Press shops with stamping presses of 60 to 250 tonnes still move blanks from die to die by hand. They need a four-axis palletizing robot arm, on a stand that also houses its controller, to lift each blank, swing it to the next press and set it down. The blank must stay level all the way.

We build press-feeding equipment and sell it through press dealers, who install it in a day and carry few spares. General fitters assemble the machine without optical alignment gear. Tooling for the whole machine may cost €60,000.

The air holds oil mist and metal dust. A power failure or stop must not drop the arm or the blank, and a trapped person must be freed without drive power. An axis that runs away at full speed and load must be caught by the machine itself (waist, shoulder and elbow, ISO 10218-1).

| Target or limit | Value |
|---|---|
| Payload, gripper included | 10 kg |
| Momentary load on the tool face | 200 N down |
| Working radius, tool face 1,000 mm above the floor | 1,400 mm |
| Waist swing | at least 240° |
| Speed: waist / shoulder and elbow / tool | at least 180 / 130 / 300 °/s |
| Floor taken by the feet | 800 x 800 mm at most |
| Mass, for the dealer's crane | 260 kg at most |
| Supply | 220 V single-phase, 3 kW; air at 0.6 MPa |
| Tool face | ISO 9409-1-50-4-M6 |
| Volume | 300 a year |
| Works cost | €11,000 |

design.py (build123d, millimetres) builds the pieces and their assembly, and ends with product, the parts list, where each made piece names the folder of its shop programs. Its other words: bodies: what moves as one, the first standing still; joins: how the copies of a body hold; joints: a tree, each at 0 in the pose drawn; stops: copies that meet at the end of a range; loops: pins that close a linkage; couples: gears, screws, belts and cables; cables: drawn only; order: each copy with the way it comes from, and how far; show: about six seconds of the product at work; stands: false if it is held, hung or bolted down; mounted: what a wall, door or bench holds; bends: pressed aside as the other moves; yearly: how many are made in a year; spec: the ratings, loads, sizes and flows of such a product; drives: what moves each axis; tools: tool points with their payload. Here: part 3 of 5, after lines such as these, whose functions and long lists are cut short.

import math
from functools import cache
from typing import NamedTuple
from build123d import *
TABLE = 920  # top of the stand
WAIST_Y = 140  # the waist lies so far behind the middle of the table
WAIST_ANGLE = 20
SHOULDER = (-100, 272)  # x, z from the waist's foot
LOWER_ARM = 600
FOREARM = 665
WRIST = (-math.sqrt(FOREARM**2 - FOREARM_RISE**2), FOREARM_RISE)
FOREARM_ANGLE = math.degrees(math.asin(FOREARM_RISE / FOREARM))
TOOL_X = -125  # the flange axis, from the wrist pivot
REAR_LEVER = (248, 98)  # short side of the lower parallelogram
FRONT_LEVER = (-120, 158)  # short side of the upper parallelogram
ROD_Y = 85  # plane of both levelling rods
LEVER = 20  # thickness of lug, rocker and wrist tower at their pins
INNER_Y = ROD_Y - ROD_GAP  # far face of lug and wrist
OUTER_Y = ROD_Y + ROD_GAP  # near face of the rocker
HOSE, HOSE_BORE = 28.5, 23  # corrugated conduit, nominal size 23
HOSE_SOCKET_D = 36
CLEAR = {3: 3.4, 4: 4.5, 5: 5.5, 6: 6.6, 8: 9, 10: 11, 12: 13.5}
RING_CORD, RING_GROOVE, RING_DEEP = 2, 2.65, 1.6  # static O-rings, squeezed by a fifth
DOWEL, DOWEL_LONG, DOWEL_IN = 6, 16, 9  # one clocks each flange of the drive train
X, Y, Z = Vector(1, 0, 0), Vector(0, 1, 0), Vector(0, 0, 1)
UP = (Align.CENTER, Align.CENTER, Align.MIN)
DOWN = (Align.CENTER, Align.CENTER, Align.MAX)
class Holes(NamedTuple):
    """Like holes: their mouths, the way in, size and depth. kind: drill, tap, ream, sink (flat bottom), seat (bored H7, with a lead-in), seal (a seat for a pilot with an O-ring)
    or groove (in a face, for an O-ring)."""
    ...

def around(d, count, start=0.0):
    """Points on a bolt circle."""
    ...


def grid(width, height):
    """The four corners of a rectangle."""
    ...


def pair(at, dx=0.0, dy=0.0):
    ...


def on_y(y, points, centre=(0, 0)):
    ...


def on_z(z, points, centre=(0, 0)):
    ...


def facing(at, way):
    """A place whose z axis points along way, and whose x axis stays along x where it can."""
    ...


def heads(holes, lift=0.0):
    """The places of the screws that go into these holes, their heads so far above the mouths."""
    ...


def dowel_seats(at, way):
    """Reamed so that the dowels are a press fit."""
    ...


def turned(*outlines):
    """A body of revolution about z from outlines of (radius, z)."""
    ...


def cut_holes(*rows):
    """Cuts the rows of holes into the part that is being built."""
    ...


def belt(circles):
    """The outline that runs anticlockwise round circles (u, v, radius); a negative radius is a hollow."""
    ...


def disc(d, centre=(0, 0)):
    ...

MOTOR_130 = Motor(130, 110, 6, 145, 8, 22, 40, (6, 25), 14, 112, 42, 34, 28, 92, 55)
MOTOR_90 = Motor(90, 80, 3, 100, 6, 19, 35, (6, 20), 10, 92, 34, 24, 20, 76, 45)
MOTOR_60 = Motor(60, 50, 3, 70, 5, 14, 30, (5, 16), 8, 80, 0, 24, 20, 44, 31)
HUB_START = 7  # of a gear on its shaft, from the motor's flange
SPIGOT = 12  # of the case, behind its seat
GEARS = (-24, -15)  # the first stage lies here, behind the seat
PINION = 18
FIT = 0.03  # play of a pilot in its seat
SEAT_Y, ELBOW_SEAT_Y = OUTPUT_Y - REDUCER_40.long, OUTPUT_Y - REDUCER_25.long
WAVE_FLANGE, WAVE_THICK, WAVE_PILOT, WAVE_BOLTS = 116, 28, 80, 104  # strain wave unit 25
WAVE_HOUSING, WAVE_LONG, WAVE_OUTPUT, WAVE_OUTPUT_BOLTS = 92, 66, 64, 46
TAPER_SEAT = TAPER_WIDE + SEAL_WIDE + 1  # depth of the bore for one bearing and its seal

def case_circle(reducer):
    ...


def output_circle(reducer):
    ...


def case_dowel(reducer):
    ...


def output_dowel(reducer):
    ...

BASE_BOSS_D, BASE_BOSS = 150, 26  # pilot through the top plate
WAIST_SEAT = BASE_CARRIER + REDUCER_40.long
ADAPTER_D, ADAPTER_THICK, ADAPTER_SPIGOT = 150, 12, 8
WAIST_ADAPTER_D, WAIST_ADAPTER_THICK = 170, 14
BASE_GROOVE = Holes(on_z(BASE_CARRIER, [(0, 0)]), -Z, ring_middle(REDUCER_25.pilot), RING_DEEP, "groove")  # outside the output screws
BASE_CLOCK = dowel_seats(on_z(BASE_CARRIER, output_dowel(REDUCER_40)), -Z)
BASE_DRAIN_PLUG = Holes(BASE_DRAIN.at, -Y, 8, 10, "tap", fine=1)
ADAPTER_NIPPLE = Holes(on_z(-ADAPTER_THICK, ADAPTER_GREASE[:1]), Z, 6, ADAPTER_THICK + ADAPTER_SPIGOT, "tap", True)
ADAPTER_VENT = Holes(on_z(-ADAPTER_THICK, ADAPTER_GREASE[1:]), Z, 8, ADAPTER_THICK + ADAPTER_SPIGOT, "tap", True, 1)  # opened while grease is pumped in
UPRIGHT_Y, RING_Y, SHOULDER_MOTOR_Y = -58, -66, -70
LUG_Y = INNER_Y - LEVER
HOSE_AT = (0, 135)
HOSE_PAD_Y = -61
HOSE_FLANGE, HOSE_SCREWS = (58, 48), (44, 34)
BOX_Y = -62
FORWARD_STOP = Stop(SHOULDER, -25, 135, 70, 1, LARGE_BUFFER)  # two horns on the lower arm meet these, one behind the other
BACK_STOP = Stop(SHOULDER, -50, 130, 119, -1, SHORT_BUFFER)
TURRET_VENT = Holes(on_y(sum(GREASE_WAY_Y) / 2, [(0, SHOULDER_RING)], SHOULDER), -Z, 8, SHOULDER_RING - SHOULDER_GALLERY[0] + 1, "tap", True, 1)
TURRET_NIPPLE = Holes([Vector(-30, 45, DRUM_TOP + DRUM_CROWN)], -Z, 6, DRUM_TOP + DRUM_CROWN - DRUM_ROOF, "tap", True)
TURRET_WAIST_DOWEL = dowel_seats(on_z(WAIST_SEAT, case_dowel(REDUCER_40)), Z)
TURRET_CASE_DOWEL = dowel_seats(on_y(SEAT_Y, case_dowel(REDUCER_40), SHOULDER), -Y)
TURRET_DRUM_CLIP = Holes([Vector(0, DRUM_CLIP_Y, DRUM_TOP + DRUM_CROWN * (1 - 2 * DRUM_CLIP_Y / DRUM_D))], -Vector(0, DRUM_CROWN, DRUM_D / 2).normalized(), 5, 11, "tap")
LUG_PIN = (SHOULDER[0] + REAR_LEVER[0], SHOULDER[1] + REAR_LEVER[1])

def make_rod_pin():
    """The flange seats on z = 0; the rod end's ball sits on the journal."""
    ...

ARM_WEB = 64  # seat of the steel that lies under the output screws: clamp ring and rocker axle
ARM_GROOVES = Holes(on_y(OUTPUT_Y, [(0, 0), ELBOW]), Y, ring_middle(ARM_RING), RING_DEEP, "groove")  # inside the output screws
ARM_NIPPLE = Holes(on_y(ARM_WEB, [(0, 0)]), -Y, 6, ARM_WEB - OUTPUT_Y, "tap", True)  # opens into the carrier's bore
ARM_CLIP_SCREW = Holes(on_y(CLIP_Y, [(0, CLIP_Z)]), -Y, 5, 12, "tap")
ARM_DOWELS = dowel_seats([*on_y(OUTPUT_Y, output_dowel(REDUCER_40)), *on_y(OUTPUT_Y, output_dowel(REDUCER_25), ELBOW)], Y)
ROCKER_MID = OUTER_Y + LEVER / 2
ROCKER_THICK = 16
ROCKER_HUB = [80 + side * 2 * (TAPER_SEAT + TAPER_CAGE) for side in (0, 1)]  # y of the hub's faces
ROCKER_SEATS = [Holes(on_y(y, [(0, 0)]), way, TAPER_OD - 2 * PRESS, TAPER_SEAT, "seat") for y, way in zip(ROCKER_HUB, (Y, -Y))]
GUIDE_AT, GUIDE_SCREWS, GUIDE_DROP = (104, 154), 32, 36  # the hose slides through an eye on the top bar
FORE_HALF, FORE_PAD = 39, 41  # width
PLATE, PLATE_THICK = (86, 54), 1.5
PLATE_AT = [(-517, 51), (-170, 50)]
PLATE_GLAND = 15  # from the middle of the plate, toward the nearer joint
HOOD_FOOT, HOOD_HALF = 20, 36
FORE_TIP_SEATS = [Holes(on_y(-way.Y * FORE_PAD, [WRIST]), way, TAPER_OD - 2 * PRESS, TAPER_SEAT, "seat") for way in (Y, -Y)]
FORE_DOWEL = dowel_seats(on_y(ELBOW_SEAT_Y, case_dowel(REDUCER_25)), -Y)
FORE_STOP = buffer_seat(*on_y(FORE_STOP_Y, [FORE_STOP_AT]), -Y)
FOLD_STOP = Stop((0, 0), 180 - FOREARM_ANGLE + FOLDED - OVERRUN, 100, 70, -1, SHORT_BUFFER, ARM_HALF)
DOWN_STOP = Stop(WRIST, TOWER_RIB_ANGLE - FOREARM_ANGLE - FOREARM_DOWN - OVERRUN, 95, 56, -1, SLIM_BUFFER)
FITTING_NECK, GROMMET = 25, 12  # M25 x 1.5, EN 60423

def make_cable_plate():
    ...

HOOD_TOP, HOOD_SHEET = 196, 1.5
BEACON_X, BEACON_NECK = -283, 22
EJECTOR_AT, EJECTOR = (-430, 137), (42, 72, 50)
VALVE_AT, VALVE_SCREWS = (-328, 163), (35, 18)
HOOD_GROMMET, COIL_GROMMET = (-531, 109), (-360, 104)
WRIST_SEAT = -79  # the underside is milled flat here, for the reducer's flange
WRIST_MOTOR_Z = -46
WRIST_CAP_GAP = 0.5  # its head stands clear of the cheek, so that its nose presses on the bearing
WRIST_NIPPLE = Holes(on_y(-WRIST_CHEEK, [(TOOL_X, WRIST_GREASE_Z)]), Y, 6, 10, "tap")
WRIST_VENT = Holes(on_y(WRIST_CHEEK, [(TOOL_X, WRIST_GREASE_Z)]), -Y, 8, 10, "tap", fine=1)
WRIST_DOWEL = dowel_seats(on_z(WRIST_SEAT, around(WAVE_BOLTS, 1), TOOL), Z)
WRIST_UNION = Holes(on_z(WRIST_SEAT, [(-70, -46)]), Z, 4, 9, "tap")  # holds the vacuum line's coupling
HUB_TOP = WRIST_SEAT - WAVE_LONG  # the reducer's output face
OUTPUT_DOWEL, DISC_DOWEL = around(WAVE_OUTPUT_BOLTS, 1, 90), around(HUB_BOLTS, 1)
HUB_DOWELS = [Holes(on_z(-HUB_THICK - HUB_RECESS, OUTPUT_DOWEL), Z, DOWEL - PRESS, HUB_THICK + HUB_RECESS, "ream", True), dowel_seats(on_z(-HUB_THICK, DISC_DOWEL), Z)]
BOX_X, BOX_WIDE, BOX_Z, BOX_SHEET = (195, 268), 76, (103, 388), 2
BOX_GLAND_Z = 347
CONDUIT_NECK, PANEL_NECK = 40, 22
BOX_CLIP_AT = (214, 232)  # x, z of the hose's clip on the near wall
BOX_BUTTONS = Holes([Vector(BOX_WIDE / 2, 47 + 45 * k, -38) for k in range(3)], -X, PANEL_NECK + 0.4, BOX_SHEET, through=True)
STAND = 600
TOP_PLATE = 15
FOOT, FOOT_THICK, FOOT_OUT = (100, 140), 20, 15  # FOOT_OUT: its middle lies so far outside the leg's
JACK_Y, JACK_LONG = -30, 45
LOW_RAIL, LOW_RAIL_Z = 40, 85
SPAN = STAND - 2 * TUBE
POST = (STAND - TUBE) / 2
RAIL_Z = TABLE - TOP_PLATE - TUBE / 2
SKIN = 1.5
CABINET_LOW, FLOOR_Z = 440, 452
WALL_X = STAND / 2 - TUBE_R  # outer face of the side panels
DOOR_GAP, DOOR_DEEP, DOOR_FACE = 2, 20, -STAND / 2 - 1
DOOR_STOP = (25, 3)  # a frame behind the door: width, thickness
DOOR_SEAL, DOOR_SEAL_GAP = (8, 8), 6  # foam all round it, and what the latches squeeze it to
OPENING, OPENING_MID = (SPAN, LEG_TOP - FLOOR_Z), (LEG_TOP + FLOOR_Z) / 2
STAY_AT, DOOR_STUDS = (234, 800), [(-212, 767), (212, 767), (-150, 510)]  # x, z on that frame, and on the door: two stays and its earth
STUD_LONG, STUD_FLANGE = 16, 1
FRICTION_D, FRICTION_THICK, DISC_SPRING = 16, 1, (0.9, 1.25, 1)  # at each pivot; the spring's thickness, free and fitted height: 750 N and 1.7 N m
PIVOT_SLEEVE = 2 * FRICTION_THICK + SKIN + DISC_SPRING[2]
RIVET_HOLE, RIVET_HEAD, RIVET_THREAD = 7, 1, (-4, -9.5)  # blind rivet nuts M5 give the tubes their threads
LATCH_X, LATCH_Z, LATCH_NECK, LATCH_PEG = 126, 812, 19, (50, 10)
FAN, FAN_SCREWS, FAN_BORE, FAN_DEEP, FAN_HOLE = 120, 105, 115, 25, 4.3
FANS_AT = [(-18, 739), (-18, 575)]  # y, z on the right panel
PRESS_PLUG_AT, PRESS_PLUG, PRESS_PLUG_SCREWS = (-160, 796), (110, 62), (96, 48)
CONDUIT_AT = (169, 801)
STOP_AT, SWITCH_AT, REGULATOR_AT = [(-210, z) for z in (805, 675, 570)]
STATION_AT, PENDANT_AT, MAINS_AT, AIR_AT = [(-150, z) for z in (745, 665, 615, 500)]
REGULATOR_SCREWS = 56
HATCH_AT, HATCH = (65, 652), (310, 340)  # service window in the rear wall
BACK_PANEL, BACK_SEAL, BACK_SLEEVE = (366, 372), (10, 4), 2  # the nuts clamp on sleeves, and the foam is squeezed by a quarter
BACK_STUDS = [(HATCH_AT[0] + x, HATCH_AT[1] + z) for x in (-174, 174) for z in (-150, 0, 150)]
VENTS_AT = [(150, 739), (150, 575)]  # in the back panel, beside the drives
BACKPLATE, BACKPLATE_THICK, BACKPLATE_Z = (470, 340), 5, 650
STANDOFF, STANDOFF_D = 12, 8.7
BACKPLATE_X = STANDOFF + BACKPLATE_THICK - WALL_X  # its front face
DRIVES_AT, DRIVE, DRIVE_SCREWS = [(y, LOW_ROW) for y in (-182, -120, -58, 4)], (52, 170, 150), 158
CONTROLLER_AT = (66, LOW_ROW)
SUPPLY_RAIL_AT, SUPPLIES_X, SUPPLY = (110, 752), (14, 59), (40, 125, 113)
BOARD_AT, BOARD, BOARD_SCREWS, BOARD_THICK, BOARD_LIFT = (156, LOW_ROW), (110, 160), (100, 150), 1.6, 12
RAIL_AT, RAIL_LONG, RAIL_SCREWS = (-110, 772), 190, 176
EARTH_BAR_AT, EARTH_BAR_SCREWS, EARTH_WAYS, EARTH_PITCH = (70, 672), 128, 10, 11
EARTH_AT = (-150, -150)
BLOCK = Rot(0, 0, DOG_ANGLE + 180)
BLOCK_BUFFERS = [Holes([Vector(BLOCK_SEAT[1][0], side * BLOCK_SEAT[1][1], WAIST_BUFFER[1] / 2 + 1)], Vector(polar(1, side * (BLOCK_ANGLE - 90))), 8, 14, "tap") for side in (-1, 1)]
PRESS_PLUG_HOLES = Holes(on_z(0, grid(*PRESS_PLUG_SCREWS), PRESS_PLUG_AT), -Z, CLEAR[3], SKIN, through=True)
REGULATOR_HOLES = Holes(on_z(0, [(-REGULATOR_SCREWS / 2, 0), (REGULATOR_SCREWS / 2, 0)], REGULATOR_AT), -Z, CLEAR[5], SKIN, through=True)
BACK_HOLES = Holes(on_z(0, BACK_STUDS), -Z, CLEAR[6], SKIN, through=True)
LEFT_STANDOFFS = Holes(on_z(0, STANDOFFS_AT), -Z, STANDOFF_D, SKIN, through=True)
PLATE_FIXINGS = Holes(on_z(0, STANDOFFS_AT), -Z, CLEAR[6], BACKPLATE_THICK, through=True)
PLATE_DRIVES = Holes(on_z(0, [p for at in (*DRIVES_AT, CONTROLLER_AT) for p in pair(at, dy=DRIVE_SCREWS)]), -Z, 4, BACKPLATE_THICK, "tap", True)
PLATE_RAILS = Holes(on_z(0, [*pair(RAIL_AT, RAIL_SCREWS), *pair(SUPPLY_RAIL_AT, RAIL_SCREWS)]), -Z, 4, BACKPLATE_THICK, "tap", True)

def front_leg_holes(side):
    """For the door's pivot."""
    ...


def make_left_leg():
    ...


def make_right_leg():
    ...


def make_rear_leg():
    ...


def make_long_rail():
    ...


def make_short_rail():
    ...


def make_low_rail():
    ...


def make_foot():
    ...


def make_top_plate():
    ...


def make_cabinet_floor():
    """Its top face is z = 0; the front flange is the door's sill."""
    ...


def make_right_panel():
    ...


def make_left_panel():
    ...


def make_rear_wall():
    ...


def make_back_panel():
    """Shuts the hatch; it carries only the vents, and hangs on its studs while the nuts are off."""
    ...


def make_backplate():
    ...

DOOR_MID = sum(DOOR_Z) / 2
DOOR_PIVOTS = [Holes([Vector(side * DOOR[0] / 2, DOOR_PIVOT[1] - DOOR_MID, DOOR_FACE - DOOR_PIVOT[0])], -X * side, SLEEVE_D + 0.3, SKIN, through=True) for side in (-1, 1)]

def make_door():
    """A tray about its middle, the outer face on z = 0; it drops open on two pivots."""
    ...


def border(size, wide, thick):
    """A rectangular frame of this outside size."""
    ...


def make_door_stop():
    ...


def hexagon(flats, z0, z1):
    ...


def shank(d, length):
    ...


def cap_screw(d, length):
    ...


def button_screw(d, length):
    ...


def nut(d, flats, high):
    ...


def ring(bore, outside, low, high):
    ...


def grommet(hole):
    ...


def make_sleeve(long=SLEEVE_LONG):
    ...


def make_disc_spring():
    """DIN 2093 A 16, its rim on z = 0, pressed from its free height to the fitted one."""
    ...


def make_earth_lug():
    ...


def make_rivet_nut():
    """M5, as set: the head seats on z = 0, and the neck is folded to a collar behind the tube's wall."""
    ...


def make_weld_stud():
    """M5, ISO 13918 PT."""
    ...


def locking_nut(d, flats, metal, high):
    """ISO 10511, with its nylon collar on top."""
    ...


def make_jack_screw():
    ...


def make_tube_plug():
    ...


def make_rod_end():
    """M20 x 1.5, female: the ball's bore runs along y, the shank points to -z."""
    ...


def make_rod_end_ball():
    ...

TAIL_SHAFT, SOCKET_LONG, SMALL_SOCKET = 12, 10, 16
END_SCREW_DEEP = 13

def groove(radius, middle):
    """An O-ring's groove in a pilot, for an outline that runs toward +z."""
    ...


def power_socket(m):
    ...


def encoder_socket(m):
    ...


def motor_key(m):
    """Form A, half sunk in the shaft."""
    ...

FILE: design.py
@cache
def motor_rotor(m):
    """Shaft, magnet drum, brake disc and encoder disc."""
    shaft, drum, tail, back = m.shaft / 2 - 0.005, m.frame / 4, TAIL_SHAFT / 2, -m.stator - m.brake
    brake_disc = [(tail, -m.stator - 2), (drum, -m.stator - 2), (drum, -m.stator - 6), (tail, -m.stator - 6)] if m.brake else []
    with BuildPart() as rotor:
        add(turned([(0, m.stub - END_SCREW_DEEP), (2.5, m.stub - END_SCREW_DEEP), (2.5, m.stub), (shaft - 0.5, m.stub), (shaft, m.stub - 0.5), (shaft, -m.flange - 0.1), (drum, -m.flange - 0.1),
                    (drum, 10.1 - m.stator), (tail, 10.1 - m.stator), *brake_disc, (tail, back - 8), (13, back - 8), (13, back - 10), (0, back - 10)]))
        add(motor_key(m), mode=Mode.SUBTRACT)
    return rotor.part


def plug_sizes(d):
    """Reach to the elbow, and from there to where the cable leaves."""
    return 3.4 * d - 32, 1.6 * d


@cache
def elbow_plug(d):
    """Keyed plug with a coupling nut: it goes on along -z, and the cable leaves toward +y."""
    reach, drop = plug_sizes(d)
    with BuildPart() as plug:
        add(turned([(d / 2, 0.5), (d / 2 + 3, 0.5), (d / 2 + 3, 0.55 * reach), (d / 2 + 1, 0.55 * reach + 1), (d / 2 + 1, reach + d / 2), (d / 2 - 2, reach + d / 2 + 2), (0, reach + d / 2 + 2),
                    (0, SOCKET_LONG), (d / 2, SOCKET_LONG)]))
        with Locations(facing((0, 0, reach), Y)):
            add(turned([(0, 0), (d / 2 - 1, 0), (d / 2 - 1, 0.7 * drop), (d / 2, 0.7 * drop), (d / 2, drop - 1), (d / 2 - 2, drop), (0, drop)]))
    return plug.part


# ---------------------------------------------------------------- reducers: the case seats on z = 0, the output faces +z
def case_holes(r):
    return Holes(on_z(r.flange, case_circle(r)), -Z, CLEAR[r.screw], r.flange, through=True)


def output_holes(r):
    return Holes(on_z(r.long, output_circle(r)), -Z, r.output_screw, 17, "sink")


def races(r):
    """Bore and outside of the two main bearings."""
    return r.pilot - 40, r.pilot - 16


@cache
def reducer_case(r):
    pilot, bore, top = (r.pilot - FIT) / 2, races(r)[1] / 2, r.long - 13
    with BuildPart() as case:
        add(turned([(bore, -SPIGOT), (pilot - 0.5, -SPIGOT), (pilot, 0.5 - SPIGOT), *groove(pilot, -SPIGOT / 2), (pilot, 0), (r.outside / 2, 0), (r.outside / 2, r.flange), (pilot - 0.5, r.flange),
                    (pilot - 0.5, top), (bore, top), (bore, top - 15), (bore - 4, top - 15), (bore - 4, -2), (bore, -2)]))
        cut_holes(case_holes(r), Holes(on_z(r.flange, case_dowel(r)), -Z, DOWEL, r.flange, through=True))
    return case.part


@cache
def reducer_carrier(r):
    """Output flange and carrier, with both cycloid discs and the three spur wheels on their cranks; teeth are left off."""
    journal, lobes, output, top = races(r)[0] / 2, races(r)[1] / 2 - 4.3, (r.output - FIT) / 2, r.long - 13
    middle = (top - 17) / 2
    with BuildPart() as carrier:
        add(turned([(r.bore / 2, -SPIGOT - 2), (journal + 3, -SPIGOT - 2), (journal + 3, -SPIGOT - 0.05), (journal, -SPIGOT - 0.05), (journal, -1), (lobes, -1), (lobes, middle - 0.5),
                    (journal, middle - 0.5), (journal, middle + 0.5), (lobes, middle + 0.5), (lobes, top - 16), (journal, top - 16), (journal, top - 5.95), (journal + 3, top - 5.95),
                    (journal + 3, top + 1), (output, top + 1), (output, r.long - 0.5), (output - 0.5, r.long), (r.bore / 2, r.long)]))
        with Locations(*on_z(GEARS[0], around(r.cranks, 3))):
            Cylinder((r.cranks - PINION) / 2 - 0.3, GEARS[1] - GEARS[0], align=UP)
            Cylinder(7, -SPIGOT - GEARS[0], align=UP)
        cut_holes(output_holes(r), Holes(on_z(r.long, output_dowel(r)), -Z, DOWEL, DOWEL_IN, "sink"))
    return carrier.part


def reducer_bearing(r):
    return ring(races(r)[0] + 0.06, races(r)[1], 0, 9)


def reducer_seal(r):
    return ring(races(r)[0] + 6, races(r)[1], 0, 5)


def keyed_hub(m, outline):
    """A part that is drawn onto the motor's shaft by an end screw."""
    with BuildPart() as hub:
        add(turned([(m.shaft / 2 + 0.5, HUB_START), *outline, (4.75, m.stub + 5), (CLEAR[5] / 2, m.stub + 5), (CLEAR[5] / 2, m.stub), (m.shaft / 2, m.stub), (m.shaft / 2, HUB_START + 0.5)]))
        with Locations((0, 0, HUB_START)):
            Box((m.shaft + m.key[0]) / 2 - 0.3, m.key[0], m.stub - HUB_START, align=(Align.MIN, Align.CENTER, Align.MIN), mode=Mode.SUBTRACT)
    return hub.part


def input_gear(m, reach):
    hub = m.shaft / 2 + 7
    return keyed_hub(m, [(hub, HUB_START), (hub, m.stub + 5), (PINION / 2, m.stub + 5), (PINION / 2, reach - 0.5), (PINION / 2 - 0.5, reach), (4.75, reach)])


WAVE_CUP, WAVE_RACE = 60, (58, 80, 46, 58)  # bore of the flexspline; bore, outside and place of the crossed roller bearing
WAVE_CASE_HOLES = Holes(on_z(WAVE_THICK, around(WAVE_BOLTS, 8, 22.5)), -Z, CLEAR[5], WAVE_THICK, through=True)
WAVE_OUTPUT_HOLES = Holes(on_z(WAVE_LONG, around(WAVE_OUTPUT_BOLTS, 6)), -Z, 6, 14, "sink")


def make_wave_generator():
    m, cam = MOTOR_60, WRIST_MOTOR_Z - WRIST_SEAT + 1
    return keyed_hub(m, [(14, HUB_START), (14, cam), (WAVE_CUP / 2 - 0.2, cam), (WAVE_CUP / 2 - 0.2, cam + 10), (4.75, cam + 10)])


def make_circular_spline():
    pilot, teeth, race = (WAVE_PILOT - FIT) / 2, WAVE_CUP / 2 + 1.2, WAVE_RACE[1] / 2
    rim, seam = WAVE_FLANGE / 2, WAVE_THICK / 2  # where the toothed ring meets the housing
    with BuildPart() as case:
        add(turned([(teeth, -6), (pilot - 0.5, -6), (pilot, -5.5), *groove(pilot, -3), (pilot, 0), (rim, 0), (rim, seam - 0.6), (rim - 0.6, seam), (rim, seam + 0.6), (rim, WAVE_THICK),
                    (WAVE_HOUSING / 2, WAVE_THICK), (WAVE_HOUSING / 2, WAVE_LONG - 3), (race, WAVE_LONG - 3), (race, WAVE_RACE[2]), (teeth + 3, WAVE_RACE[2]), (teeth + 3, 12), (teeth, 12)]))
        cut_holes(WAVE_CASE_HOLES, Holes(on_z(0, around(WAVE_BOLTS, 1)), Z, DOWEL, DOWEL_IN, "sink"))
    return case.part


def make_flexspline():
    cup, output, journal, low, high = WAVE_CUP / 2, (WAVE_OUTPUT - FIT) / 2, WAVE_RACE[0] / 2, WAVE_RACE[2] - 0.05, WAVE_RACE[3] + 0.05
    with BuildPart() as spline:
        add(turned([(cup, 0), (cup + 1, 0), (cup + 1, low), (journal, low), (journal, high), (output, high), (output, WAVE_LONG - 0.5), (output - 0.5, WAVE_LONG), (0, WAVE_LONG), (0, 40), (cup, 40)]))
        cut_holes(WAVE_OUTPUT_HOLES, Holes(on_z(WAVE_LONG, [(x, -y) for x, y in OUTPUT_DOWEL]), -Z, DOWEL, DOWEL_IN, "sink"))
    return spline.part


# ---------------------------------------------------------------- fittings on the arm: they seat on z = 0
HOSE_SOCKET = 22
PLATE_ELBOW, FITTING_BORE = 25, 18  # radius of its middle line; the bore leaves 2.6 under the thread's root
FITTING_COLLAR, FITTING_NUT = 32, (30, 3.5)
HOSE_ELBOW, BRANCH = (48, 26, 34), (4, 27, 22)  # reach, height and diameter; place, reach and diameter of its side outlet
CLIP_HIGH, CLIP_SEAT = 20, 2.5
GUIDE_BORE, GUIDE_LONG, GUIDE_PLATE = 34, 14, 4
CONDUIT_D, CONDUIT_BORE = 42.5, 33  # corrugated conduit, nominal size 36; bore of its fittings
CONDUIT_GLAND, HARNESS_PLUG, HARNESS_THREAD = 34, 46, 36
UNION, UNION_OFF = (12, 28), 12


def make_hose_flange():
    """A hose clicks into each of its ends."""
    bore, hose, rim = HOSE_BORE / 2, HOSE / 2, HOSE_SOCKET_D / 2
    with BuildPart() as fitting:
        with BuildSketch():
            RectangleRounded(*HOSE_FLANGE, 5)
            with Locations(*grid(*HOSE_SCREWS)):
                Circle(CLEAR[5] / 2, mode=Mode.SUBTRACT)
        extrude(amount=5)
        Cylinder(rim, 2 * HOSE_SOCKET)
        add(turned([(0, -HOSE_SOCKET), (hose, -HOSE_SOCKET), (hose, -2), (bore, -2), (bore, 2), (hose, 2), (hose, HOSE_SOCKET), (0, HOSE_SOCKET)]), mode=Mode.SUBTRACT)
    return fitting.part


def make_plate_elbow():
    """The outlet points along x."""
    with BuildPart() as fitting:
        with BuildSketch():
            Circle(FITTING_NECK / 2 + 2.5)
            Circle(FITTING_BORE / 2, mode=Mode.SUBTRACT)
        revolve(axis=Axis((PLATE_ELBOW, 0, 0), Y), revolution_arc=90)
        add(ring(FITTING_BORE, FITTING_NECK, -9, 0))
    return fitting.part


def make_hose_elbow():
    """Takes the hose along x; the elbow's two leads leave by the side outlet, toward -y, and the rest go through the neck."""
    (reach, high, d), (at, out, branch) = HOSE_ELBOW, BRANCH
    with BuildPart() as fitting:
        with Locations(facing((0, 0, high), X)):
            add(turned([(0, -d / 2), (d / 2 - 6, -d / 2), (d / 2, 6 - d / 2), (d / 2, reach), (0, reach)]))
        add(turned([(0, -9), (FITTING_NECK / 2, -9), (FITTING_NECK / 2, 0), (FITTING_COLLAR / 2, 0), (FITTING_COLLAR / 2, high), (0, high)]))
        bend = Axis((high, 0, 0), Y)
        revolve(disc(HOSE_BORE + 5), axis=bend, revolution_arc=90)
        with Locations(facing((at, 0, high), -Y)):
            Cylinder(branch / 2, out, align=UP)
            Cylinder(branch / 2 - 2, out, align=UP, mode=Mode.SUBTRACT)
        with Locations(facing((-12, 0, high), X)):
            Cylinder(HOSE / 2, reach + 12, align=UP, mode=Mode.SUBTRACT)
        add(turned([(0, -9), (FITTING_BORE / 2, -9), (FITTING_BORE / 2, 0), (11.5, 6), (11.5, high), (0, high)]), mode=Mode.SUBTRACT)
        revolve(disc(FITTING_BORE + 0.4), axis=bend, revolution_arc=90, mode=Mode.SUBTRACT)
    return fitting.part

def make_hose_clip():
    """The hose snaps in along y, over the screw's head."""
    with BuildPart() as clip:
        with BuildSketch(Plane.XZ):
            Rectangle(18, CLIP_HIGH, align=(Align.CENTER, Align.MIN))
            with Locations((0, CLIP_HIGH)):
                Circle(HOSE_SOCKET_D / 2)
                Circle(HOSE / 2, mode=Mode.SUBTRACT)
                Rectangle(0.8 * HOSE, HOSE, align=(Align.CENTER, Align.MIN), mode=Mode.SUBTRACT)
        extrude(amount=9, both=True)
        cut_holes(Holes(on_z(CLIP_HIGH, [(0, 0)]), -Z, 11, CLIP_HIGH - CLIP_SEAT, "sink"), Holes(on_z(CLIP_SEAT, [(0, 0)]), -Z, CLEAR[5], CLIP_SEAT, through=True))
    return clip.part


def make_hose_guide():
    ears = pair((0, -GUIDE_DROP), GUIDE_SCREWS)
    with BuildPart() as guide:
        extrude(belt([(0, 0, GUIDE_BORE / 2 + 6), *[(*ear, 7) for ear in ears]]), amount=GUIDE_PLATE, dir=Z)
        Cylinder(GUIDE_BORE / 2 + 5, GUIDE_LONG, align=UP)
        Hole(GUIDE_BORE / 2)
        fillet(guide.edges().filter_by(GeomType.CIRCLE).filter_by(lambda edge: abs(edge.radius - GUIDE_BORE / 2) < 0.01), 4)
        cut_holes(Holes(on_z(0, ears), Z, CLEAR[5], GUIDE_PLATE, through=True))
    return guide.part


def make_conduit_gland():
    bore, neck, conduit = CONDUIT_BORE / 2, CONDUIT_NECK / 2, CONDUIT_D / 2
    with BuildPart() as body:
        hexagon(CONDUIT_NECK + 10, 0, 6)
        Hole(bore)
        add(turned([(bore, -12), (neck, -12), (neck, 6), (conduit + 3, 6), (conduit + 3, CONDUIT_GLAND - 1), (conduit + 2, CONDUIT_GLAND), (conduit, CONDUIT_GLAND), (conduit, 12), (bore, 12)]))
    return body.part


def make_harness_socket():
    """Here the arm's harness parts from the cabinet's; its contacts are left off."""
    neck, barrel = CONDUIT_NECK / 2, HARNESS_THREAD / 2
    return turned([(0, -12), (neck, -12), (neck, 0), (neck + 4, 0), (neck + 4, 4), (barrel, 4), (barrel, 18), (0, 18)])


def make_harness_plug():
    barrel, conduit = HARNESS_THREAD / 2, CONDUIT_D / 2
    return turned([(barrel, 4), (conduit + 4, 4), (conduit + 4, 20), (conduit + 3, 21), (conduit + 3, HARNESS_PLUG), (conduit, HARNESS_PLUG), (conduit, 28), (0, 28), (0, 18.5), (barrel, 18.5)])


def make_vacuum_coupling():
    """Two push-in ends along x, beside its lug."""
    d, long = UNION
    with BuildPart() as union:
        with Locations((0, 3, 0)):
            Box(10, 16, 3, align=UP)
        Hole(CLEAR[4] / 2)
        with Locations(facing((0, UNION_OFF, d / 2 + 0.5), X)):
            Cylinder(d / 2, long)
            Cylinder(3, long, mode=Mode.SUBTRACT)
    return union.part


def make_beacon_base():
    return turned([(0, -12), (BEACON_NECK / 2, -12), (BEACON_NECK / 2, 0), (26, 0), (28, 4), (28, 16), (25, 16), (25, 4), (0, 4)])


def make_beacon_dome():
    with BuildPart() as dome:
        with Locations((0, 0, 16)):
            Cylinder(29, 31, align=UP)
        fillet(dome.edges().group_by(Axis.Z)[-1], 22)
        offset(amount=-2, openings=dome.faces().sort_by(Axis.Z)[0])
        add(turned([(23, 6), (25, 6), (25, 16), (28, 16), (28, 18), (23, 18)]))  # the skirt that sits in the base
    return dome.part


def make_ejector():
    """Snaps into its window by two barbs."""
    wide, high, deep = EJECTOR
    with BuildPart() as body:
        Box(wide, high, 4, align=UP)
        Box(wide - 4, high - 4, deep - 4, align=DOWN)
        with Locations((0, 0, -SKIN)):
            Box(10, high - 2.8, 3, align=DOWN)
        with Locations((0, -18, 4)):
            Box(wide - 6, 28, 8, align=UP)
            with GridLocations(18, 0, 2, 1):
                Cylinder(6, 13, align=UP)
    return body.part


def make_vacuum_switch():
    with BuildPart() as switch:
        with Locations((0, 17, 4)):
            Box(32, 32, 10, align=UP)
        with Locations((0, 22, 14)):
            Box(24, 14, 1, align=DOWN, mode=Mode.SUBTRACT)
    return switch.part


VALVE_BODY, VALVE_CAP = (44, 27, 18), 9
AIR_THREAD = 9.728  # G1/8
VALVE_PORTS = [(x, side) for x in (-8, 8) for side in (-1, 1)]


def make_valve():
    long, high, thick = VALVE_BODY
    with BuildPart() as valve:
        Box(long, high, thick, align=UP)
        cut_holes(Holes(on_z(0, pair((0, 9), VALVE_SCREWS[0])), Z, CLEAR[3], thick, through=True),
                  *[Holes([Vector(x, side * high / 2, thick / 2)], -Y * side, AIR_THREAD, 8, "sink") for x, side in VALVE_PORTS])
    return valve.part


def make_valve_coil():
    long, _, thick = VALVE_BODY
    with BuildPart() as coil:
        with Locations((-long / 2 - 24, 0, 0)):
            Box(48, 24, thick, align=UP)
        with Locations((-long / 2 - 37, -29, 0)):
            Box(20, 36, thick, align=UP)
        with Locations(facing((-long / 2 - 28, -39, thick / 2), X)):
            Cylinder(6, 16, align=UP)
    return coil.part


def make_valve_cap():
    """Holds the spool's spring."""
    long, high, thick = VALVE_BODY
    with BuildPart() as cap:
        with Locations((long / 2, 0, 0)):
            Box(VALVE_CAP, high - 3, thick, align=(Align.MIN, Align.CENTER, Align.MIN))
        fillet(cap.edges().group_by(Axis.X)[-1], 1.5)
    return cap.part


def make_silencer():
    with BuildPart() as silencer:
        add(turned([*shank(AIR_THREAD, 6), (5.5, 0), (5.5, 4), (4, 17), (0, 17)]))
        hexagon(12, 0, 4)
    return silencer.part


def make_air_fitting():
    with BuildPart() as fitting:
        add(turned([*shank(AIR_THREAD, 6), (6, 0), (6, 14), (4.5, 14), (4.5, 16), (6.5, 16), (6.5, 18), (0, 18)]))
        hexagon(13, 0, 6)
        Hole(3)
    return fitting.part


# ---------------------------------------------------------------- fittings on the cabinet: the panel's outer face is z = 0
GUARD_THICK, GUARD_EAR = 10, 4
CAM_Z = -DOOR_DEEP - DOOR_SEAL_GAP - DOOR_STOP[1]


def make_fan_frame():
    with BuildPart() as frame:
        with BuildSketch(Plane.XY, Plane.XY.offset(FAN_DEEP - 4)):
            RectangleRounded(FAN, FAN, 6)
            with Locations(*grid(FAN_SCREWS, FAN_SCREWS)):
                Circle(FAN_HOLE / 2, mode=Mode.SUBTRACT)
        extrude(amount=4)
        Cylinder(FAN / 2 - 0.2, FAN_DEEP, align=UP)
        Hole(FAN_BORE / 2)
        add(turned([(0, 0), (21, 0), (21, 3.4), (4, 3.4), (4, 18), (0, 18)]))
        for angle in (0, 90):
            Box(FAN_BORE + 2, 4.4, 3.4, rotation=(0, 0, angle), align=UP)
    return frame.part


def make_fan_rotor():
    with BuildPart() as rotor:
        add(turned([(4.04, 3.5), (21, 3.5), (21, FAN_DEEP - 1), (0, FAN_DEEP - 1), (0, 18.1), (4.04, 18.1)]))
        with Locations(*[Rot(0, 0, 360 * k / 7) * Pos(36, 0, 14) * Rot(38, 0, 0) for k in range(7)]):
            Box(37, 26, 1.5)
    return rotor.part


def make_fan_filter():
    with BuildPart() as guard:
        with BuildSketch():
            RectangleRounded(FAN, FAN, 5)
        extrude(amount=GUARD_THICK)
        with BuildSketch():
            with GridLocations(0, 8, 1, 11):
                Rectangle(FAN - 30, 5)
        extrude(amount=GUARD_THICK, mode=Mode.SUBTRACT)
        ears = on_z(GUARD_THICK, grid(FAN_SCREWS, FAN_SCREWS))
        cut_holes(Holes(ears, -Z, CLEAR[5], GUARD_THICK, through=True), Holes(ears, -Z, 11, GUARD_THICK - GUARD_EAR, "sink"))
    return guard.part


def make_finger_guard():
    with BuildPart() as guard:
        with BuildSketch():
            for r in range(58, 10, -8):
                Circle(r)
                Circle(r - 2, mode=Mode.SUBTRACT)
            for angle in (45, -45):
                Rectangle(FAN_SCREWS * math.sqrt(2), 4, rotation=angle)
            with Locations(*grid(FAN_SCREWS, FAN_SCREWS)):
                Circle(6)
                Circle(CLEAR[5] / 2, mode=Mode.SUBTRACT)
        extrude(amount=GUARD_EAR)
    return guard.part


def make_press_socket():
    wide, high = PRESS_PLUG
    with BuildPart() as body:
        Box(wide, high, 3, align=UP)
        Box(wide - 26, high - 22, 12, align=UP)
        Box(wide - 27, high - 27, 18, align=DOWN)
        with Locations((0, 0, 12)):
            Box(wide - 34, high - 30, 8, align=DOWN, mode=Mode.SUBTRACT)
        with Locations((0, 0, 4)):
            with GridLocations(8.5, 14, 8, 2):
                Cylinder(1.2, 6, align=UP)
        cut_holes(Holes(on_z(0, grid(*PRESS_PLUG_SCREWS)), Z, CLEAR[3], 3, through=True))
    return body.part


def make_latch_housing():
    with BuildPart() as housing:
        with BuildSketch():
            with Locations((0, -25)):
                RectangleRounded(34, 86, 7)
        extrude(amount=4)
        Cylinder(LATCH_NECK / 2, -CAM_Z - 0.1, align=DOWN)
        with Locations((0, -LATCH_PEG[0])):
            Cylinder(LATCH_PEG[1] / 2, 5, align=DOWN)
        Hole(5.7)
    return housing.part


def make_latch_lever():
    with BuildPart() as lever:
        with BuildSketch(Plane.XY.offset(4.1)):
            with Locations((0, -25)):
                RectangleRounded(22, 72, 6)
        extrude(amount=4)
        with Locations((0, 0, CAM_Z)):
            Cylinder(5.65, 5 - CAM_Z, align=UP)
            Box(8, 8, 3, align=DOWN)
        cut_holes(Holes([Vector(0, 0, CAM_Z - 3)], Z, 5, 10, "sink"))
        with Locations((0, -48, 8.1)):  # the lock's keyway
            Box(2, 9, 3, align=DOWN, mode=Mode.SUBTRACT)
    return lever.part


def make_latch_cam():
    """Its ramps draw the door onto the seal."""
    with BuildPart() as cam:
        with BuildSketch(Plane.XY.offset(CAM_Z)):
            with Locations((0, 12)):
                RectangleRounded(20, 44, 6)
            Rectangle(8, 8, mode=Mode.SUBTRACT)
        extrude(amount=-3)
        front = cam.faces().sort_by(Axis.Z)[-1]
        chamfer(front.outer_wire().edges(), 5, 2.5, reference=front)
    return cam.part


def panel_neck(collar, high, bore, deep):
    """A collar on a threaded neck, with the contact block behind it."""
    return turned([(0, -deep), (PANEL_NECK / 2 - 0.5, -deep), (PANEL_NECK / 2 - 0.5, -12), (PANEL_NECK / 2, -12), (PANEL_NECK / 2, 0), (collar / 2, 0), (collar / 2, high), (bore / 2, high), (bore / 2, 1), (0, 1)])


def make_stop_body():
    return panel_neck(40, 11, 16.1, 47)


def make_stop_head():
    return turned([(0, 6), (8, 6), (8, 20), (20, 20), (20, 28), (14, 35), (0, 37)])


def make_push_button():
    """With its cap, which is drawn at rest."""
    with BuildPart() as button:
        add(panel_neck(30, 11, 23, 40))
        Cylinder(11, 9, align=UP)
    return button.part


def make_switch_body():
    return panel_neck(56, 8, 10.1, 60)


def make_switch_knob():
    with BuildPart() as knob:
        add(turned([(0, 1.1), (5, 1.1), (5, 8.1), (20, 8.1), (20, 13), (0, 13)]))
        with Locations((0, 0, 13)):
            Box(10, 44, 16, align=UP)
    return knob.part


def make_pendant_socket():
    return panel_neck(28, 12, 18, 24)


def make_station_socket():
    return panel_neck(28, 12, 14, 24)


def make_mains_inlet():
    return panel_neck(30, 16, 20, 24)


def make_regulator():
    """Filter-regulator on its bracket, ports toward +x and -x."""
    with BuildPart() as body:
        with BuildSketch():
            RectangleRounded(REGULATOR_SCREWS + 16, 30, 3)
            with Locations(*pair((0, 0), REGULATOR_SCREWS)):
                Circle(CLEAR[5] / 2, mode=Mode.SUBTRACT)
        extrude(amount=2)
        Box(40, 40, 46, align=UP)
        with Locations(facing((0, 0, 26), Y)):
            add(turned([(0, -80), (10, -80), (17, -68), (17, 0), (14, 0), (14, 52), (0, 52)]))
        Cylinder(16, 62, align=UP)
        with Locations(facing((0, 0, 26), X)):
            Cylinder(7, 44)
    return body.part


# ---------------------------------------------------------------- switchgear on the backplate
DIN_WIDE, DIN_HIGH = 35, 7.5  # top-hat rail, EN 60715
DIN_DEEP = 70
DIN_PLACES = {"Breaker": (-62, 36), "Contactor": ((-24, 14), 36), "Terminal block": (58, 42)}  # from the rail's middle; width
BLOCK_WAYS = 6  # three bridged for plus, three for minus
SAFETY_X, SAFETY = -46, (68, 100, 90)  # beside the power supplies
SAFETY_SOCKETS = {name: (17 * (-1) ** (k + 1), 36 - 18 * (k // 2)) for k, name in enumerate(
    ("stop", "station", "press", "pendant", "contactor 1", "contactor 2", "drives", "supply", "controller", "board"))}  # each takes a keyed plug with its own poles


def eared_box(size, screws, way):
    """A case on a base with two ears, screws apart along way."""
    ears = pair((0, 0), way.X * screws, way.Y * screws)
    with BuildPart() as case:
        Box(*size, align=UP)
        Box(*(Vector(size[0], size[1], 2) + way * 24), align=UP)
        cut_holes(Holes(on_z(0, ears), Z, CLEAR[4], 2, through=True))
    return case.part


DRIVE_SOCKETS = {"mains": (-13, 45), "control": (-13, 0), "motor": (-13, -45), "bus": (12, 45), "stop": (12, 0), "encoder": (12, -45)}
CONTROLLER_SOCKETS = {"io": 45, "bus": 0, "supply": -45}


def make_servo_drive():
    wide, high, deep = DRIVE
    with BuildPart() as drive:
        add(eared_box((wide, high - 24, deep), DRIVE_SCREWS, Y))
        with Locations((wide / 2, 0, 0)):  # heat sink
            with Locations(*[(0, 0, 14 + 9 * k) for k in range(12)]):
                Box(24, high - 24, 5, mode=Mode.SUBTRACT)
        with Locations(*[(x, y, deep) for x, y in DRIVE_SOCKETS.values()]):
            Box(13, 34, 10, align=UP)
    return drive.part


def make_controller():
    wide, high, deep = DRIVE
    with BuildPart() as case:
        add(eared_box((wide, high - 24, deep - 30), DRIVE_SCREWS, Y))
        with Locations(*[(0, y, deep - 30) for y in CONTROLLER_SOCKETS.values()]):
            Box(18, 30, 8, align=UP)
    return case.part


def make_din_rail():
    with BuildPart() as rail:
        with BuildSketch(Plane.YZ):
            Polygon((0, 0), (13.5, 0), (13.5, DIN_HIGH - 1), (DIN_WIDE / 2, DIN_HIGH - 1), (DIN_WIDE / 2, DIN_HIGH), (12.5, DIN_HIGH), (12.5, 1), (0, 1), align=None)
            mirror(about=Plane.YZ)
        extrude(amount=RAIL_LONG / 2, both=True)
        cut_holes(Holes(on_z(0, pair((0, 0), RAIL_SCREWS)), Z, CLEAR[4], 1, through=True))
    return rail.part


def clip_case(wide, *outline):
    """A case that clips on the rail; outline: half its section, from the clip to the front."""
    with BuildPart() as case:
        with BuildSketch(Plane.YZ):
            Polygon((0, DIN_HIGH), (DIN_WIDE / 2, DIN_HIGH), (DIN_WIDE / 2, DIN_HIGH - 1), (DIN_WIDE / 2 - 0.7, DIN_HIGH - 1), (DIN_WIDE / 2 + 0.5, 3), *outline, align=None)
            mirror(about=Plane.YZ)
        extrude(amount=wide / 2, both=True)
    return case.part


@cache
def din_device(wide, ways=2):
    with BuildPart() as device:
        add(clip_case(wide, (42, 3), (42, 50), (22, 50), (22, DIN_DEEP), (0, DIN_DEEP)))
        with Locations((0, 0, 50)):
            with GridLocations(wide / ways, 64, ways, 2):
                Hole(2.5, 6)
    return device.part


def make_safety_relay():
    wide, high, deep = SAFETY
    with BuildPart() as relay:
        add(clip_case(wide, (high / 2, 3), (high / 2, deep), (0, deep)))
        with Locations(*on_z(deep, SAFETY_SOCKETS.values())):
            Box(28, 12, 10, align=UP)
    return relay.part


def make_earth_bar():
    """One screw for each protective conductor."""
    with BuildPart() as bar:
        add(eared_box((EARTH_BAR_SCREWS - 12, 10, 12), EARTH_BAR_SCREWS, X))
        with Locations((0, 0, 12)):
            with GridLocations(EARTH_PITCH, 0, EARTH_WAYS, 1):
                Hole(2.5, 6)
    return bar.part


SUPPLY_FRONT = SUPPLY[2] + 3
SUPPLY_TERMINALS = [*[(x, -52) for x in (-8, 0, 8)], *[(x, 52) for x in (-12, -4, 4, 12)]]  # L, N, earth; two minus, two plus


def make_power_supply():
    wide, high, _ = SUPPLY
    with BuildPart() as supply:
        add(clip_case(wide, (high / 2, 3), (high / 2, SUPPLY_FRONT), (0, SUPPLY_FRONT)))
        with Locations(*on_z(SUPPLY_FRONT, SUPPLY_TERMINALS)):
            Hole(3, 6)
        with Locations(*[(0, side * high / 2, 20 + 9 * k) for side in (-1, 1) for k in range(10)]):  # vents
            Box(wide - 10, 2, 4, mode=Mode.SUBTRACT)
    return supply.part


# ---------------------------------------------------------------- where the links and panels stand
FLIP = Rot(180, 0, 0)
BASE = Pos(0, WAIST_Y, TABLE)
TURRET = BASE * Rot(0, 0, WAIST_ANGLE)
LOWER = TURRET * Pos(SHOULDER[0], 0, SHOULDER[1])
FOREARM_AT = LOWER * Pos(0, 0, LOWER_ARM)
WRIST_AT = FOREARM_AT * Pos(WRIST[0], 0, WRIST[1])
TOOL_AT = WRIST_AT * Pos(TOOL_X, 0, 0)
REDUCERS = [BASE * Pos(0, 0, WAIST_SEAT) * FLIP, LOWER * facing((0, SEAT_Y, 0), Y), FOREARM_AT * facing((0, ELBOW_SEAT_Y, 0), Y)]
WAIST_CASE = TURRET * Pos(0, 0, WAIST_SEAT) * FLIP
WAVE_AT = TOOL_AT * Pos(0, 0, WRIST_SEAT) * FLIP
ADAPTERS = [BASE * Pos(0, 0, -BASE_BOSS), FOREARM_AT * facing((0, -FORE_PAD, 0), Y) * Rot(0, 0, 180)]
WAIST_MOTOR = ADAPTERS[0] * Pos(0, 0, -WAIST_ADAPTER_THICK) * Rot(0, 0, -90)
SHOULDER_MOTOR = LOWER * facing((0, SHOULDER_MOTOR_Y, 0), Y)
ELBOW_MOTOR = ADAPTERS[1] * Pos(0, 0, -ADAPTER_THICK)
FLANGE_MOTOR = TOOL_AT * Pos(0, 0, WRIST_MOTOR_Z) * Rot(0, 0, -90) * FLIP
MOTORS_130 = [WAIST_MOTOR, SHOULDER_MOTOR]
MOTORS = [(WAIST_MOTOR, MOTOR_130), (SHOULDER_MOTOR, MOTOR_130), (ELBOW_MOTOR, MOTOR_90), (FLANGE_MOTOR, MOTOR_60)]
GEAR_REACH = [WAIST_SEAT - GEARS[0] + BASE_BOSS + WAIST_ADAPTER_THICK + 1, SEAT_Y + GEARS[1] - SHOULDER_MOTOR_Y + 1, ELBOW_SEAT_Y + GEARS[1] + FORE_PAD + ADAPTER_THICK + 1]
POWER_PLUGS = [place * facing(power_socket(m), X) * Rot(0, 0, turn) for (place, m), turn in zip(MOTORS, (180, -90, 0, 50))]
ENCODER_PLUGS = [place * facing(encoder_socket(m), X) * Rot(0, 0, turn) for (place, m), turn in zip(MOTORS, (180, -90, -50, -90))]
HUB_AT = TOOL_AT * Pos(0, 0, HUB_TOP)
DOWELS = [place * at for place, seats in ((TURRET, TURRET_WAIST_DOWEL), (BASE, BASE_CLOCK), (TURRET, TURRET_CASE_DOWEL), (LOWER, ARM_DOWELS), (FOREARM_AT, FORE_DOWEL),
                                          (WRIST_AT, WRIST_DOWEL), (HUB_AT, dowel_seats(on_z(0, OUTPUT_DOWEL), -Z)), (HUB_AT, HUB_DOWELS[1])) for at in heads(seats, -DOWEL_IN)]
RING_BUFFER = FOREARM_AT * heads(FORE_STOP)[0]
BUFFERS = [place * heads(stop.seat)[0] for place, stop in ((TURRET, FORWARD_STOP), (TURRET, BACK_STOP), (FOREARM_AT, FOLD_STOP), (FOREARM_AT, DOWN_STOP))]
WAIST_BUFFERS = [BASE * BLOCK * heads(seat)[0] for seat in BLOCK_BUFFERS]
NIPPLES = [place * heads(hole)[0] for place, hole in ((TURRET, TURRET_NIPPLE), (ADAPTERS[1], ADAPTER_NIPPLE), (WRIST_AT, WRIST_NIPPLE), (LOWER, ARM_NIPPLE))]
VENTS = [BASE * heads(BASE_DRAIN_PLUG)[0], ADAPTERS[1] * heads(ADAPTER_VENT)[0], WRIST_AT * heads(WRIST_VENT)[0], TURRET * heads(TURRET_VENT, -1)[0]]
CLIPS = [TURRET * facing(*on_y(BOX_Y - BOX_WIDE / 2, [BOX_CLIP_AT]), -Y), LOWER * heads(ARM_CLIP_SCREW)[0], TURRET * heads(TURRET_DRUM_CLIP)[0]]
GUIDE = FOREARM_AT * facing(*on_y(ROCKER_MID + ROCKER_THICK / 2, [GUIDE_AT]), Y) * Rot(0, 0, 180)
COUPLING = WRIST_AT * heads(WRIST_UNION)[0]
PINS = [TURRET * facing(*on_y(LUG_Y, [LUG_PIN]), Y), FOREARM_AT * facing(*on_y(OUTER_Y + LEVER, [REAR_LEVER]), -Y),
        FOREARM_AT * facing(*on_y(OUTER_Y + LEVER, [FRONT_LEVER]), -Y), WRIST_AT * facing(*on_y(LUG_Y, [FRONT_LEVER]), Y)]
PINS = [place * Rot(0, 0, turn) for place, turn in zip(PINS, (180, 0, 0, 180))]
LOWER_ROD = TURRET * Pos(LUG_PIN[0], ROD_Y, LUG_PIN[1])  # z runs along the rod
UPPER_ROD = FOREARM_AT * Pos(FRONT_LEVER[0], ROD_Y, FRONT_LEVER[1]) * Rot(0, FOREARM_ANGLE - 90, 0)
ROD_ENDS = [LOWER_ROD * Rot(0, 180, 0), LOWER_ROD * Pos(0, 0, LOWER_ARM), UPPER_ROD * Rot(0, 180, 0), UPPER_ROD * Pos(0, 0, FOREARM)]
TAPER_MOUTHS = [FOREARM_AT * facing(h.at[0], h.way) for h in (*ROCKER_SEATS, *FORE_TIP_SEATS)]
TAPERS = [place * Pos(0, 0, TAPER_SEAT) * FLIP for place in TAPER_MOUTHS]
FACE_RINGS = [place * at for place, grooves in ((BASE, BASE_GROOVE), (LOWER, ARM_GROOVES)) for at in heads(grooves, -RING_DEEP / 2)]
MOTOR_RINGS = [place * Pos(0, 0, RING_DEEP / 2) for place, _ in MOTORS]
AXLE = LOWER * facing((0, ARM_WEB, LOWER_ARM), Y)
ROCKER_CAP = FOREARM_AT * facing((0, ROCKER_HUB[1] + 1, 0), -Y)
WRIST_CAP = WRIST_AT * facing((0, INNER_Y + WRIST_CAP_GAP, 0), -Y)
PLATES = [FOREARM_AT * facing(*on_y(-FORE_PAD, [at]), -Y) * Rot(0, 0, turn) for at, turn in zip(PLATE_AT, (180, 0))]
PLATE_ELBOWS = [place * Pos(PLATE_GLAND, 0, PLATE_THICK) * Rot(0, 0, turn) for place, turn in zip(PLATES, (40, 0))]
CHEEK = FOREARM_AT * facing((0, -HOOD_HALF, 0), -Y)
VALVE = CHEEK * Pos(*VALVE_AT)
VALVE_MOUTHS = [VALVE * facing((x, side * VALVE_BODY[1] / 2, VALVE_BODY[2] / 2), Y * side) for x, side in VALVE_PORTS]
BEACON = FOREARM_AT * Pos(BEACON_X, 0, HOOD_TOP + HOOD_SHEET)
HOSE_FLANGE_AT = TURRET * facing(*on_y(HOSE_PAD_Y, [HOSE_AT]), -Y)
BOX = TURRET * facing((BOX_X[1], BOX_Y, BOX_Z[0]), X)
RIGHT, LEFT = facing((WALL_X, 0, 0), X), Plane((-WALL_X, 0, 0), x_dir=-Y, z_dir=-X).location
REAR = Plane((0, WALL_X, 0), x_dir=-X, z_dir=Y).location
BACK, BACKPLATE_AT = REAR * Pos(0, 0, STUD_FLANGE + BACK_SLEEVE + SKIN), facing((BACKPLATE_X, 0, 0), X)
DOOR_AT = facing((0, DOOR_FACE, DOOR_MID), -Y)
STOP_FRAME = facing((0, DOOR_FACE - CAM_Z, OPENING_MID), -Y)
DOOR_ANCHORS = [Pos(side * POST, -POST, FOOT_THICK) * at for side in (-1, 1) for at in heads(front_leg_holes(side))]
PIVOTS = [place * Pos(0, 0, RIVET_HEAD) for place in DOOR_ANCHORS]
STAY_STUDS = [STOP_FRAME * Pos(side * STAY_AT[0], STAY_AT[1] - OPENING_MID, DOOR_STOP[1]) for side in (-1, 1)]
CONTROLS = [REAR * Pos(*at) for at in (STOP_AT, SWITCH_AT, PENDANT_AT, MAINS_AT, STATION_AT)]
BRAKE_BUTTONS = [BOX * at for at in heads(BOX_BUTTONS)]
EARTH_STUD = Pos(*EARTH_AT, FLOOR_Z)
STUDS = [facing((x, DOOR_FACE + SKIN, z), Y) for x, z in DOOR_STUDS]
LATCHES = [DOOR_AT * Pos(x, LATCH_Z - DOOR_MID) for x in (-LATCH_X, LATCH_X)]
GLANDS = [RIGHT * Pos(*CONDUIT_AT), BOX * Pos(0, BOX_GLAND_Z - BOX_Z[0])]
FILTERS = [*[RIGHT * Pos(*at) for at in FANS_AT], *[BACK * Pos(*at) for at in VENTS_AT]]
FINGER_GUARDS = [place * Pos(0, 0, -SKIN - FAN_DEEP) * FLIP for place in FILTERS[:2]]
FEET = [Pos(x, y + math.copysign(FOOT_OUT, y)) * Rot(0, 0, 180 * (y > 0)) for x, y in grid(2 * POST, 2 * POST)]
RAIL, SUPPLY_RAIL = BACKPLATE_AT * Pos(*RAIL_AT), BACKPLATE_AT * Pos(*SUPPLY_RAIL_AT)
BOARD_PLACE = BACKPLATE_AT * Pos(*BOARD_AT, BOARD_LIFT - BACKPLATE_THICK)


def copies_at(frame, places, part):
    return [frame * place * part for place in places]


def behind(place, high, sheet=SKIN):
    """The place of a lock nut behind a panel."""
    return place * Pos(0, 0, -sheet - high)


if __name__ == "__main__":
    HERE = Location()
    rear_leg, long_rail, short_rail, low_rail, foot = make_rear_leg(), make_long_rail(), make_short_rail(), make_low_rail(), make_foot()
    pin, plate, rod_end, ball = make_rod_pin(), make_cable_plate(), make_rod_end(), make_rod_end_ball()
    assembly = Compound(children=[
        *copies_at(HERE, FEET, foot),  # Foot
        Pos(-POST, -POST, FOOT_THICK) * make_left_leg(),  # Left leg-1
        Pos(POST, -POST, FOOT_THICK) * make_right_leg(),  # Right leg-1
        *[Pos(x, POST, FOOT_THICK) * rear_leg for x in (-POST, POST)],  # Rear leg
        *[Rot(0, 0, a) * facing((-SPAN / 2, -POST, LOW_RAIL_Z), X) * low_rail for a in (0, 180, 90, 270)],  # Low rail
        *[facing((-STAND / 2, y, RAIL_Z), X) * long_rail for y in (-POST, POST)],  # Long rail
        *[facing((x, -SPAN / 2, RAIL_Z), Y) * short_rail for x in (-POST, POST)],  # Short rail
        Pos(0, 0, TABLE - TOP_PLATE) * make_top_plate(),  # Top plate-1
        Pos(0, 0, FLOOR_Z) * make_cabinet_floor(),  # Cabinet floor-1
        RIGHT * make_right_panel(),  # Right panel-1
        LEFT * make_left_panel(),  # Left panel-1
        REAR * make_rear_wall(),  # Rear wall-1
        STOP_FRAME * make_door_stop(),  # Door stop-1
        STOP_FRAME * Pos(0, 0, DOOR_STOP[1]) * border(OPENING, *DOOR_SEAL),  # Door seal-1
        *copies_at(HERE, DOOR_ANCHORS, make_rivet_nut()),  # Rivet nut
        *copies_at(HERE, [facing((x, y, RAIL_Z), X * x) for x, y in grid(STAND, 2 * POST)], make_tube_plug()),  # Tube plug
        *copies_at(HERE, [f * Pos(0, JACK_Y, JACK_LONG + 0.5) for f in FEET], make_jack_screw()),  # Jack screw
        *copies_at(HERE, [f * Pos(0, JACK_Y, FOOT_THICK) for f in FEET], nut(12, 18, 10.8)),  # Jack nut
        DOOR_AT * make_door(),  # Door-1
        *copies_at(HERE, PIVOTS, make_sleeve(PIVOT_SLEEVE)),  # Door sleeve
        *[place * Pos(0, 0, z) * ring(DOOR_PIVOTS[0].d, FRICTION_D, 0, FRICTION_THICK) for place in PIVOTS for z in (0, FRICTION_THICK + SKIN)],  # Friction washer
        *[place * Pos(0, 0, 2 * FRICTION_THICK + SKIN) * make_disc_spring() for place in PIVOTS],  # Disc spring
        *[place * Pos(0, 0, PIVOT_SLEEVE) * ring(5.3, 10, 0, 1) for place in PIVOTS],  # Door washer
        *[place * Pos(0, 0, PIVOT_SLEEVE + 1) * button_screw(5, 16) for place in PIVOTS],  # Door screw
        *copies_at(HERE, [*STUDS, *STAY_STUDS], make_weld_stud()),  # Door stud
        *[place * Pos(0, 0, STUD_FLANGE) * ring(5.3, 10, 0, 1) for place in (*STUDS, *STAY_STUDS)],  # Stud washer
        *[place * Pos(0, 0, STUD_FLANGE + 1) * locking_nut(5, 8, 4.7, 6.2) for place in (*STUDS, *STAY_STUDS)],  # Stud nut
        *copies_at(HERE, LATCHES, make_latch_housing()),  # Latch housing
        *copies_at(HERE, LATCHES, make_latch_lever()),  # Latch lever
        *copies_at(HERE, LATCHES, make_latch_cam()),  # Latch cam
        *[behind(place, 4) * nut(LATCH_NECK, 22, 4) for place in LATCHES],  # Latch nut
        *[place * Pos(0, 0, CAM_Z - 3) * FLIP * button_screw(5, 8) for place in LATCHES],  # Cam screw
        *copies_at(HERE, [place * Pos(0, 0, -SKIN) * FLIP for place in FILTERS[:2]], make_fan_frame()),  # Fan frame
        *copies_at(HERE, [place * Pos(0, 0, -SKIN) * FLIP for place in FILTERS[:2]], make_fan_rotor()),  # Fan rotor
        *copies_at(HERE, FILTERS, make_fan_filter()),  # Fan filter
        *copies_at(HERE, FINGER_GUARDS, make_finger_guard()),  # Finger guard
        *[place * Pos(u, v, GUARD_EAR) * button_screw(5, 10) for place in (*FILTERS[:2], *FINGER_GUARDS) for u, v in grid(FAN_SCREWS, FAN_SCREWS)],  # Fan screw
        *[place * Pos(u, v, GUARD_EAR) * button_screw(5, 12) for place in FILTERS[2:] for u, v in grid(FAN_SCREWS, FAN_SCREWS)],  # Vent screw
        *[behind(place * Pos(u, v), 4.7) * nut(5, 8, 4.7) for place in FILTERS[2:] for u, v in grid(FAN_SCREWS, FAN_SCREWS)],  # Vent nut
        RIGHT * Pos(*PRESS_PLUG_AT) * make_press_socket(),  # Press socket-1

        *copies_at(RIGHT, heads(PRESS_PLUG_HOLES, 3), button_screw(3, 10)),  # Socket screw
        *copies_at(RIGHT, [at * FLIP for at in heads(PRESS_PLUG_HOLES, -SKIN)], locking_nut(3, 5.5, 2.4, 4)),  # Socket nut
        GLANDS[0] * make_conduit_gland(),  # Conduit gland-1
        GLANDS[1] * make_harness_socket(),  # Harness socket-1
        GLANDS[1] * make_harness_plug(),  # Harness plug-1
        *[behind(place, 5, sheet) * nut(CONDUIT_NECK, 46, 5) for place, sheet in zip(GLANDS, (SKIN, BOX_SHEET))],  # Conduit nut
        CONTROLS[0] * make_stop_body(),  # Emergency stop-1
        CONTROLS[0] * make_stop_head(),  # Emergency stop head-1
        CONTROLS[1] * make_switch_body(),  # Main switch-1
        CONTROLS[1] * make_switch_knob(),  # Main switch knob-1
        CONTROLS[2] * make_pendant_socket(),  # Pendant socket-1
        CONTROLS[3] * make_mains_inlet(),  # Mains inlet-1
        CONTROLS[4] * make_station_socket(),  # Station socket-1
        *copies_at(HERE, BRAKE_BUTTONS, make_push_button()),  # Brake button
        *[behind(at, 5, sheet) * nut(PANEL_NECK, 26, 5) for places, sheet in ((CONTROLS, SKIN), (BRAKE_BUTTONS, BOX_SHEET), ([BEACON], HOOD_SHEET)) for at in places],  # Panel nut
        *[behind(place, FITTING_NUT[1]) * nut(FITTING_NECK, *FITTING_NUT) for place in PLATE_ELBOWS],  # Gland nut
        REAR * Pos(*REGULATOR_AT) * make_regulator(),  # Air regulator-1
        *copies_at(REAR, heads(REGULATOR_HOLES, 2), button_screw(5, 10)),  # Regulator screw
        *copies_at(REAR, heads(REGULATOR_HOLES, -SKIN - 4.7), nut(5, 8, 4.7)),  # Regulator nut
        *[place * grommet(GROMMET) for place in (REAR * Pos(*AIR_AT), CHEEK * Pos(*HOOD_GROMMET), CHEEK * Pos(*COIL_GROMMET))],  # Grommet
        EARTH_STUD * Pos(0, 0, -SKIN) * FLIP * cap_screw(6, 20),  # Earth screw-1
        *copies_at(EARTH_STUD, [Pos(0, 0, z) for z in (0, 6.7)], ring(6.4, 11, 0, 0.7)),  # Earth lock washer
        *copies_at(EARTH_STUD, [Pos(0, 0, z) for z in (0.7, 7.4)], nut(6, 10, 5.2)),  # Earth nut
        EARTH_STUD * Pos(0, 0, 5.9) * make_earth_lug(),  # Earth lug-1
        *copies_at(REAR, [Pos(*at) for at in BACK_STUDS], make_weld_stud()),  # Back stud
        *copies_at(REAR, [Pos(*at, STUD_FLANGE) for at in BACK_STUDS], make_sleeve(BACK_SLEEVE)),  # Back sleeve
        REAR * Pos(*HATCH_AT) * border([size + 2 * BACK_SEAL[0] + 4 for size in HATCH], *BACK_SEAL),  # Back seal-1
        BACK * make_back_panel(),  # Back panel-1
        *copies_at(BACK, heads(BACK_HOLES), locking_nut(5, 8, 4.7, 6.2)),  # Back nut
        *copies_at(LEFT, [at * FLIP for at in heads(LEFT_STANDOFFS)], ring(6, STANDOFF_D, 0, STANDOFF)),  # Plate standoff
        BACKPLATE_AT * make_backplate(),  # Backplate-1
        *copies_at(BACKPLATE_AT, heads(PLATE_FIXINGS), cap_screw(6, 12)),  # Backplate screw
        *copies_at(BACKPLATE_AT, [Pos(*at) for at in DRIVES_AT], make_servo_drive()),  # Servo drive
        BACKPLATE_AT * Pos(*CONTROLLER_AT) * make_controller(),  # Motion controller-1
        *copies_at(BACKPLATE_AT, heads(PLATE_DRIVES, 2), button_screw(4, 8)),  # Drive screw
        *copies_at(HERE, [RAIL, SUPPLY_RAIL], make_din_rail()),  # DIN rail
        *copies_at(BACKPLATE_AT, heads(PLATE_RAILS, 1), button_screw(4, 6)),  # Rail screw
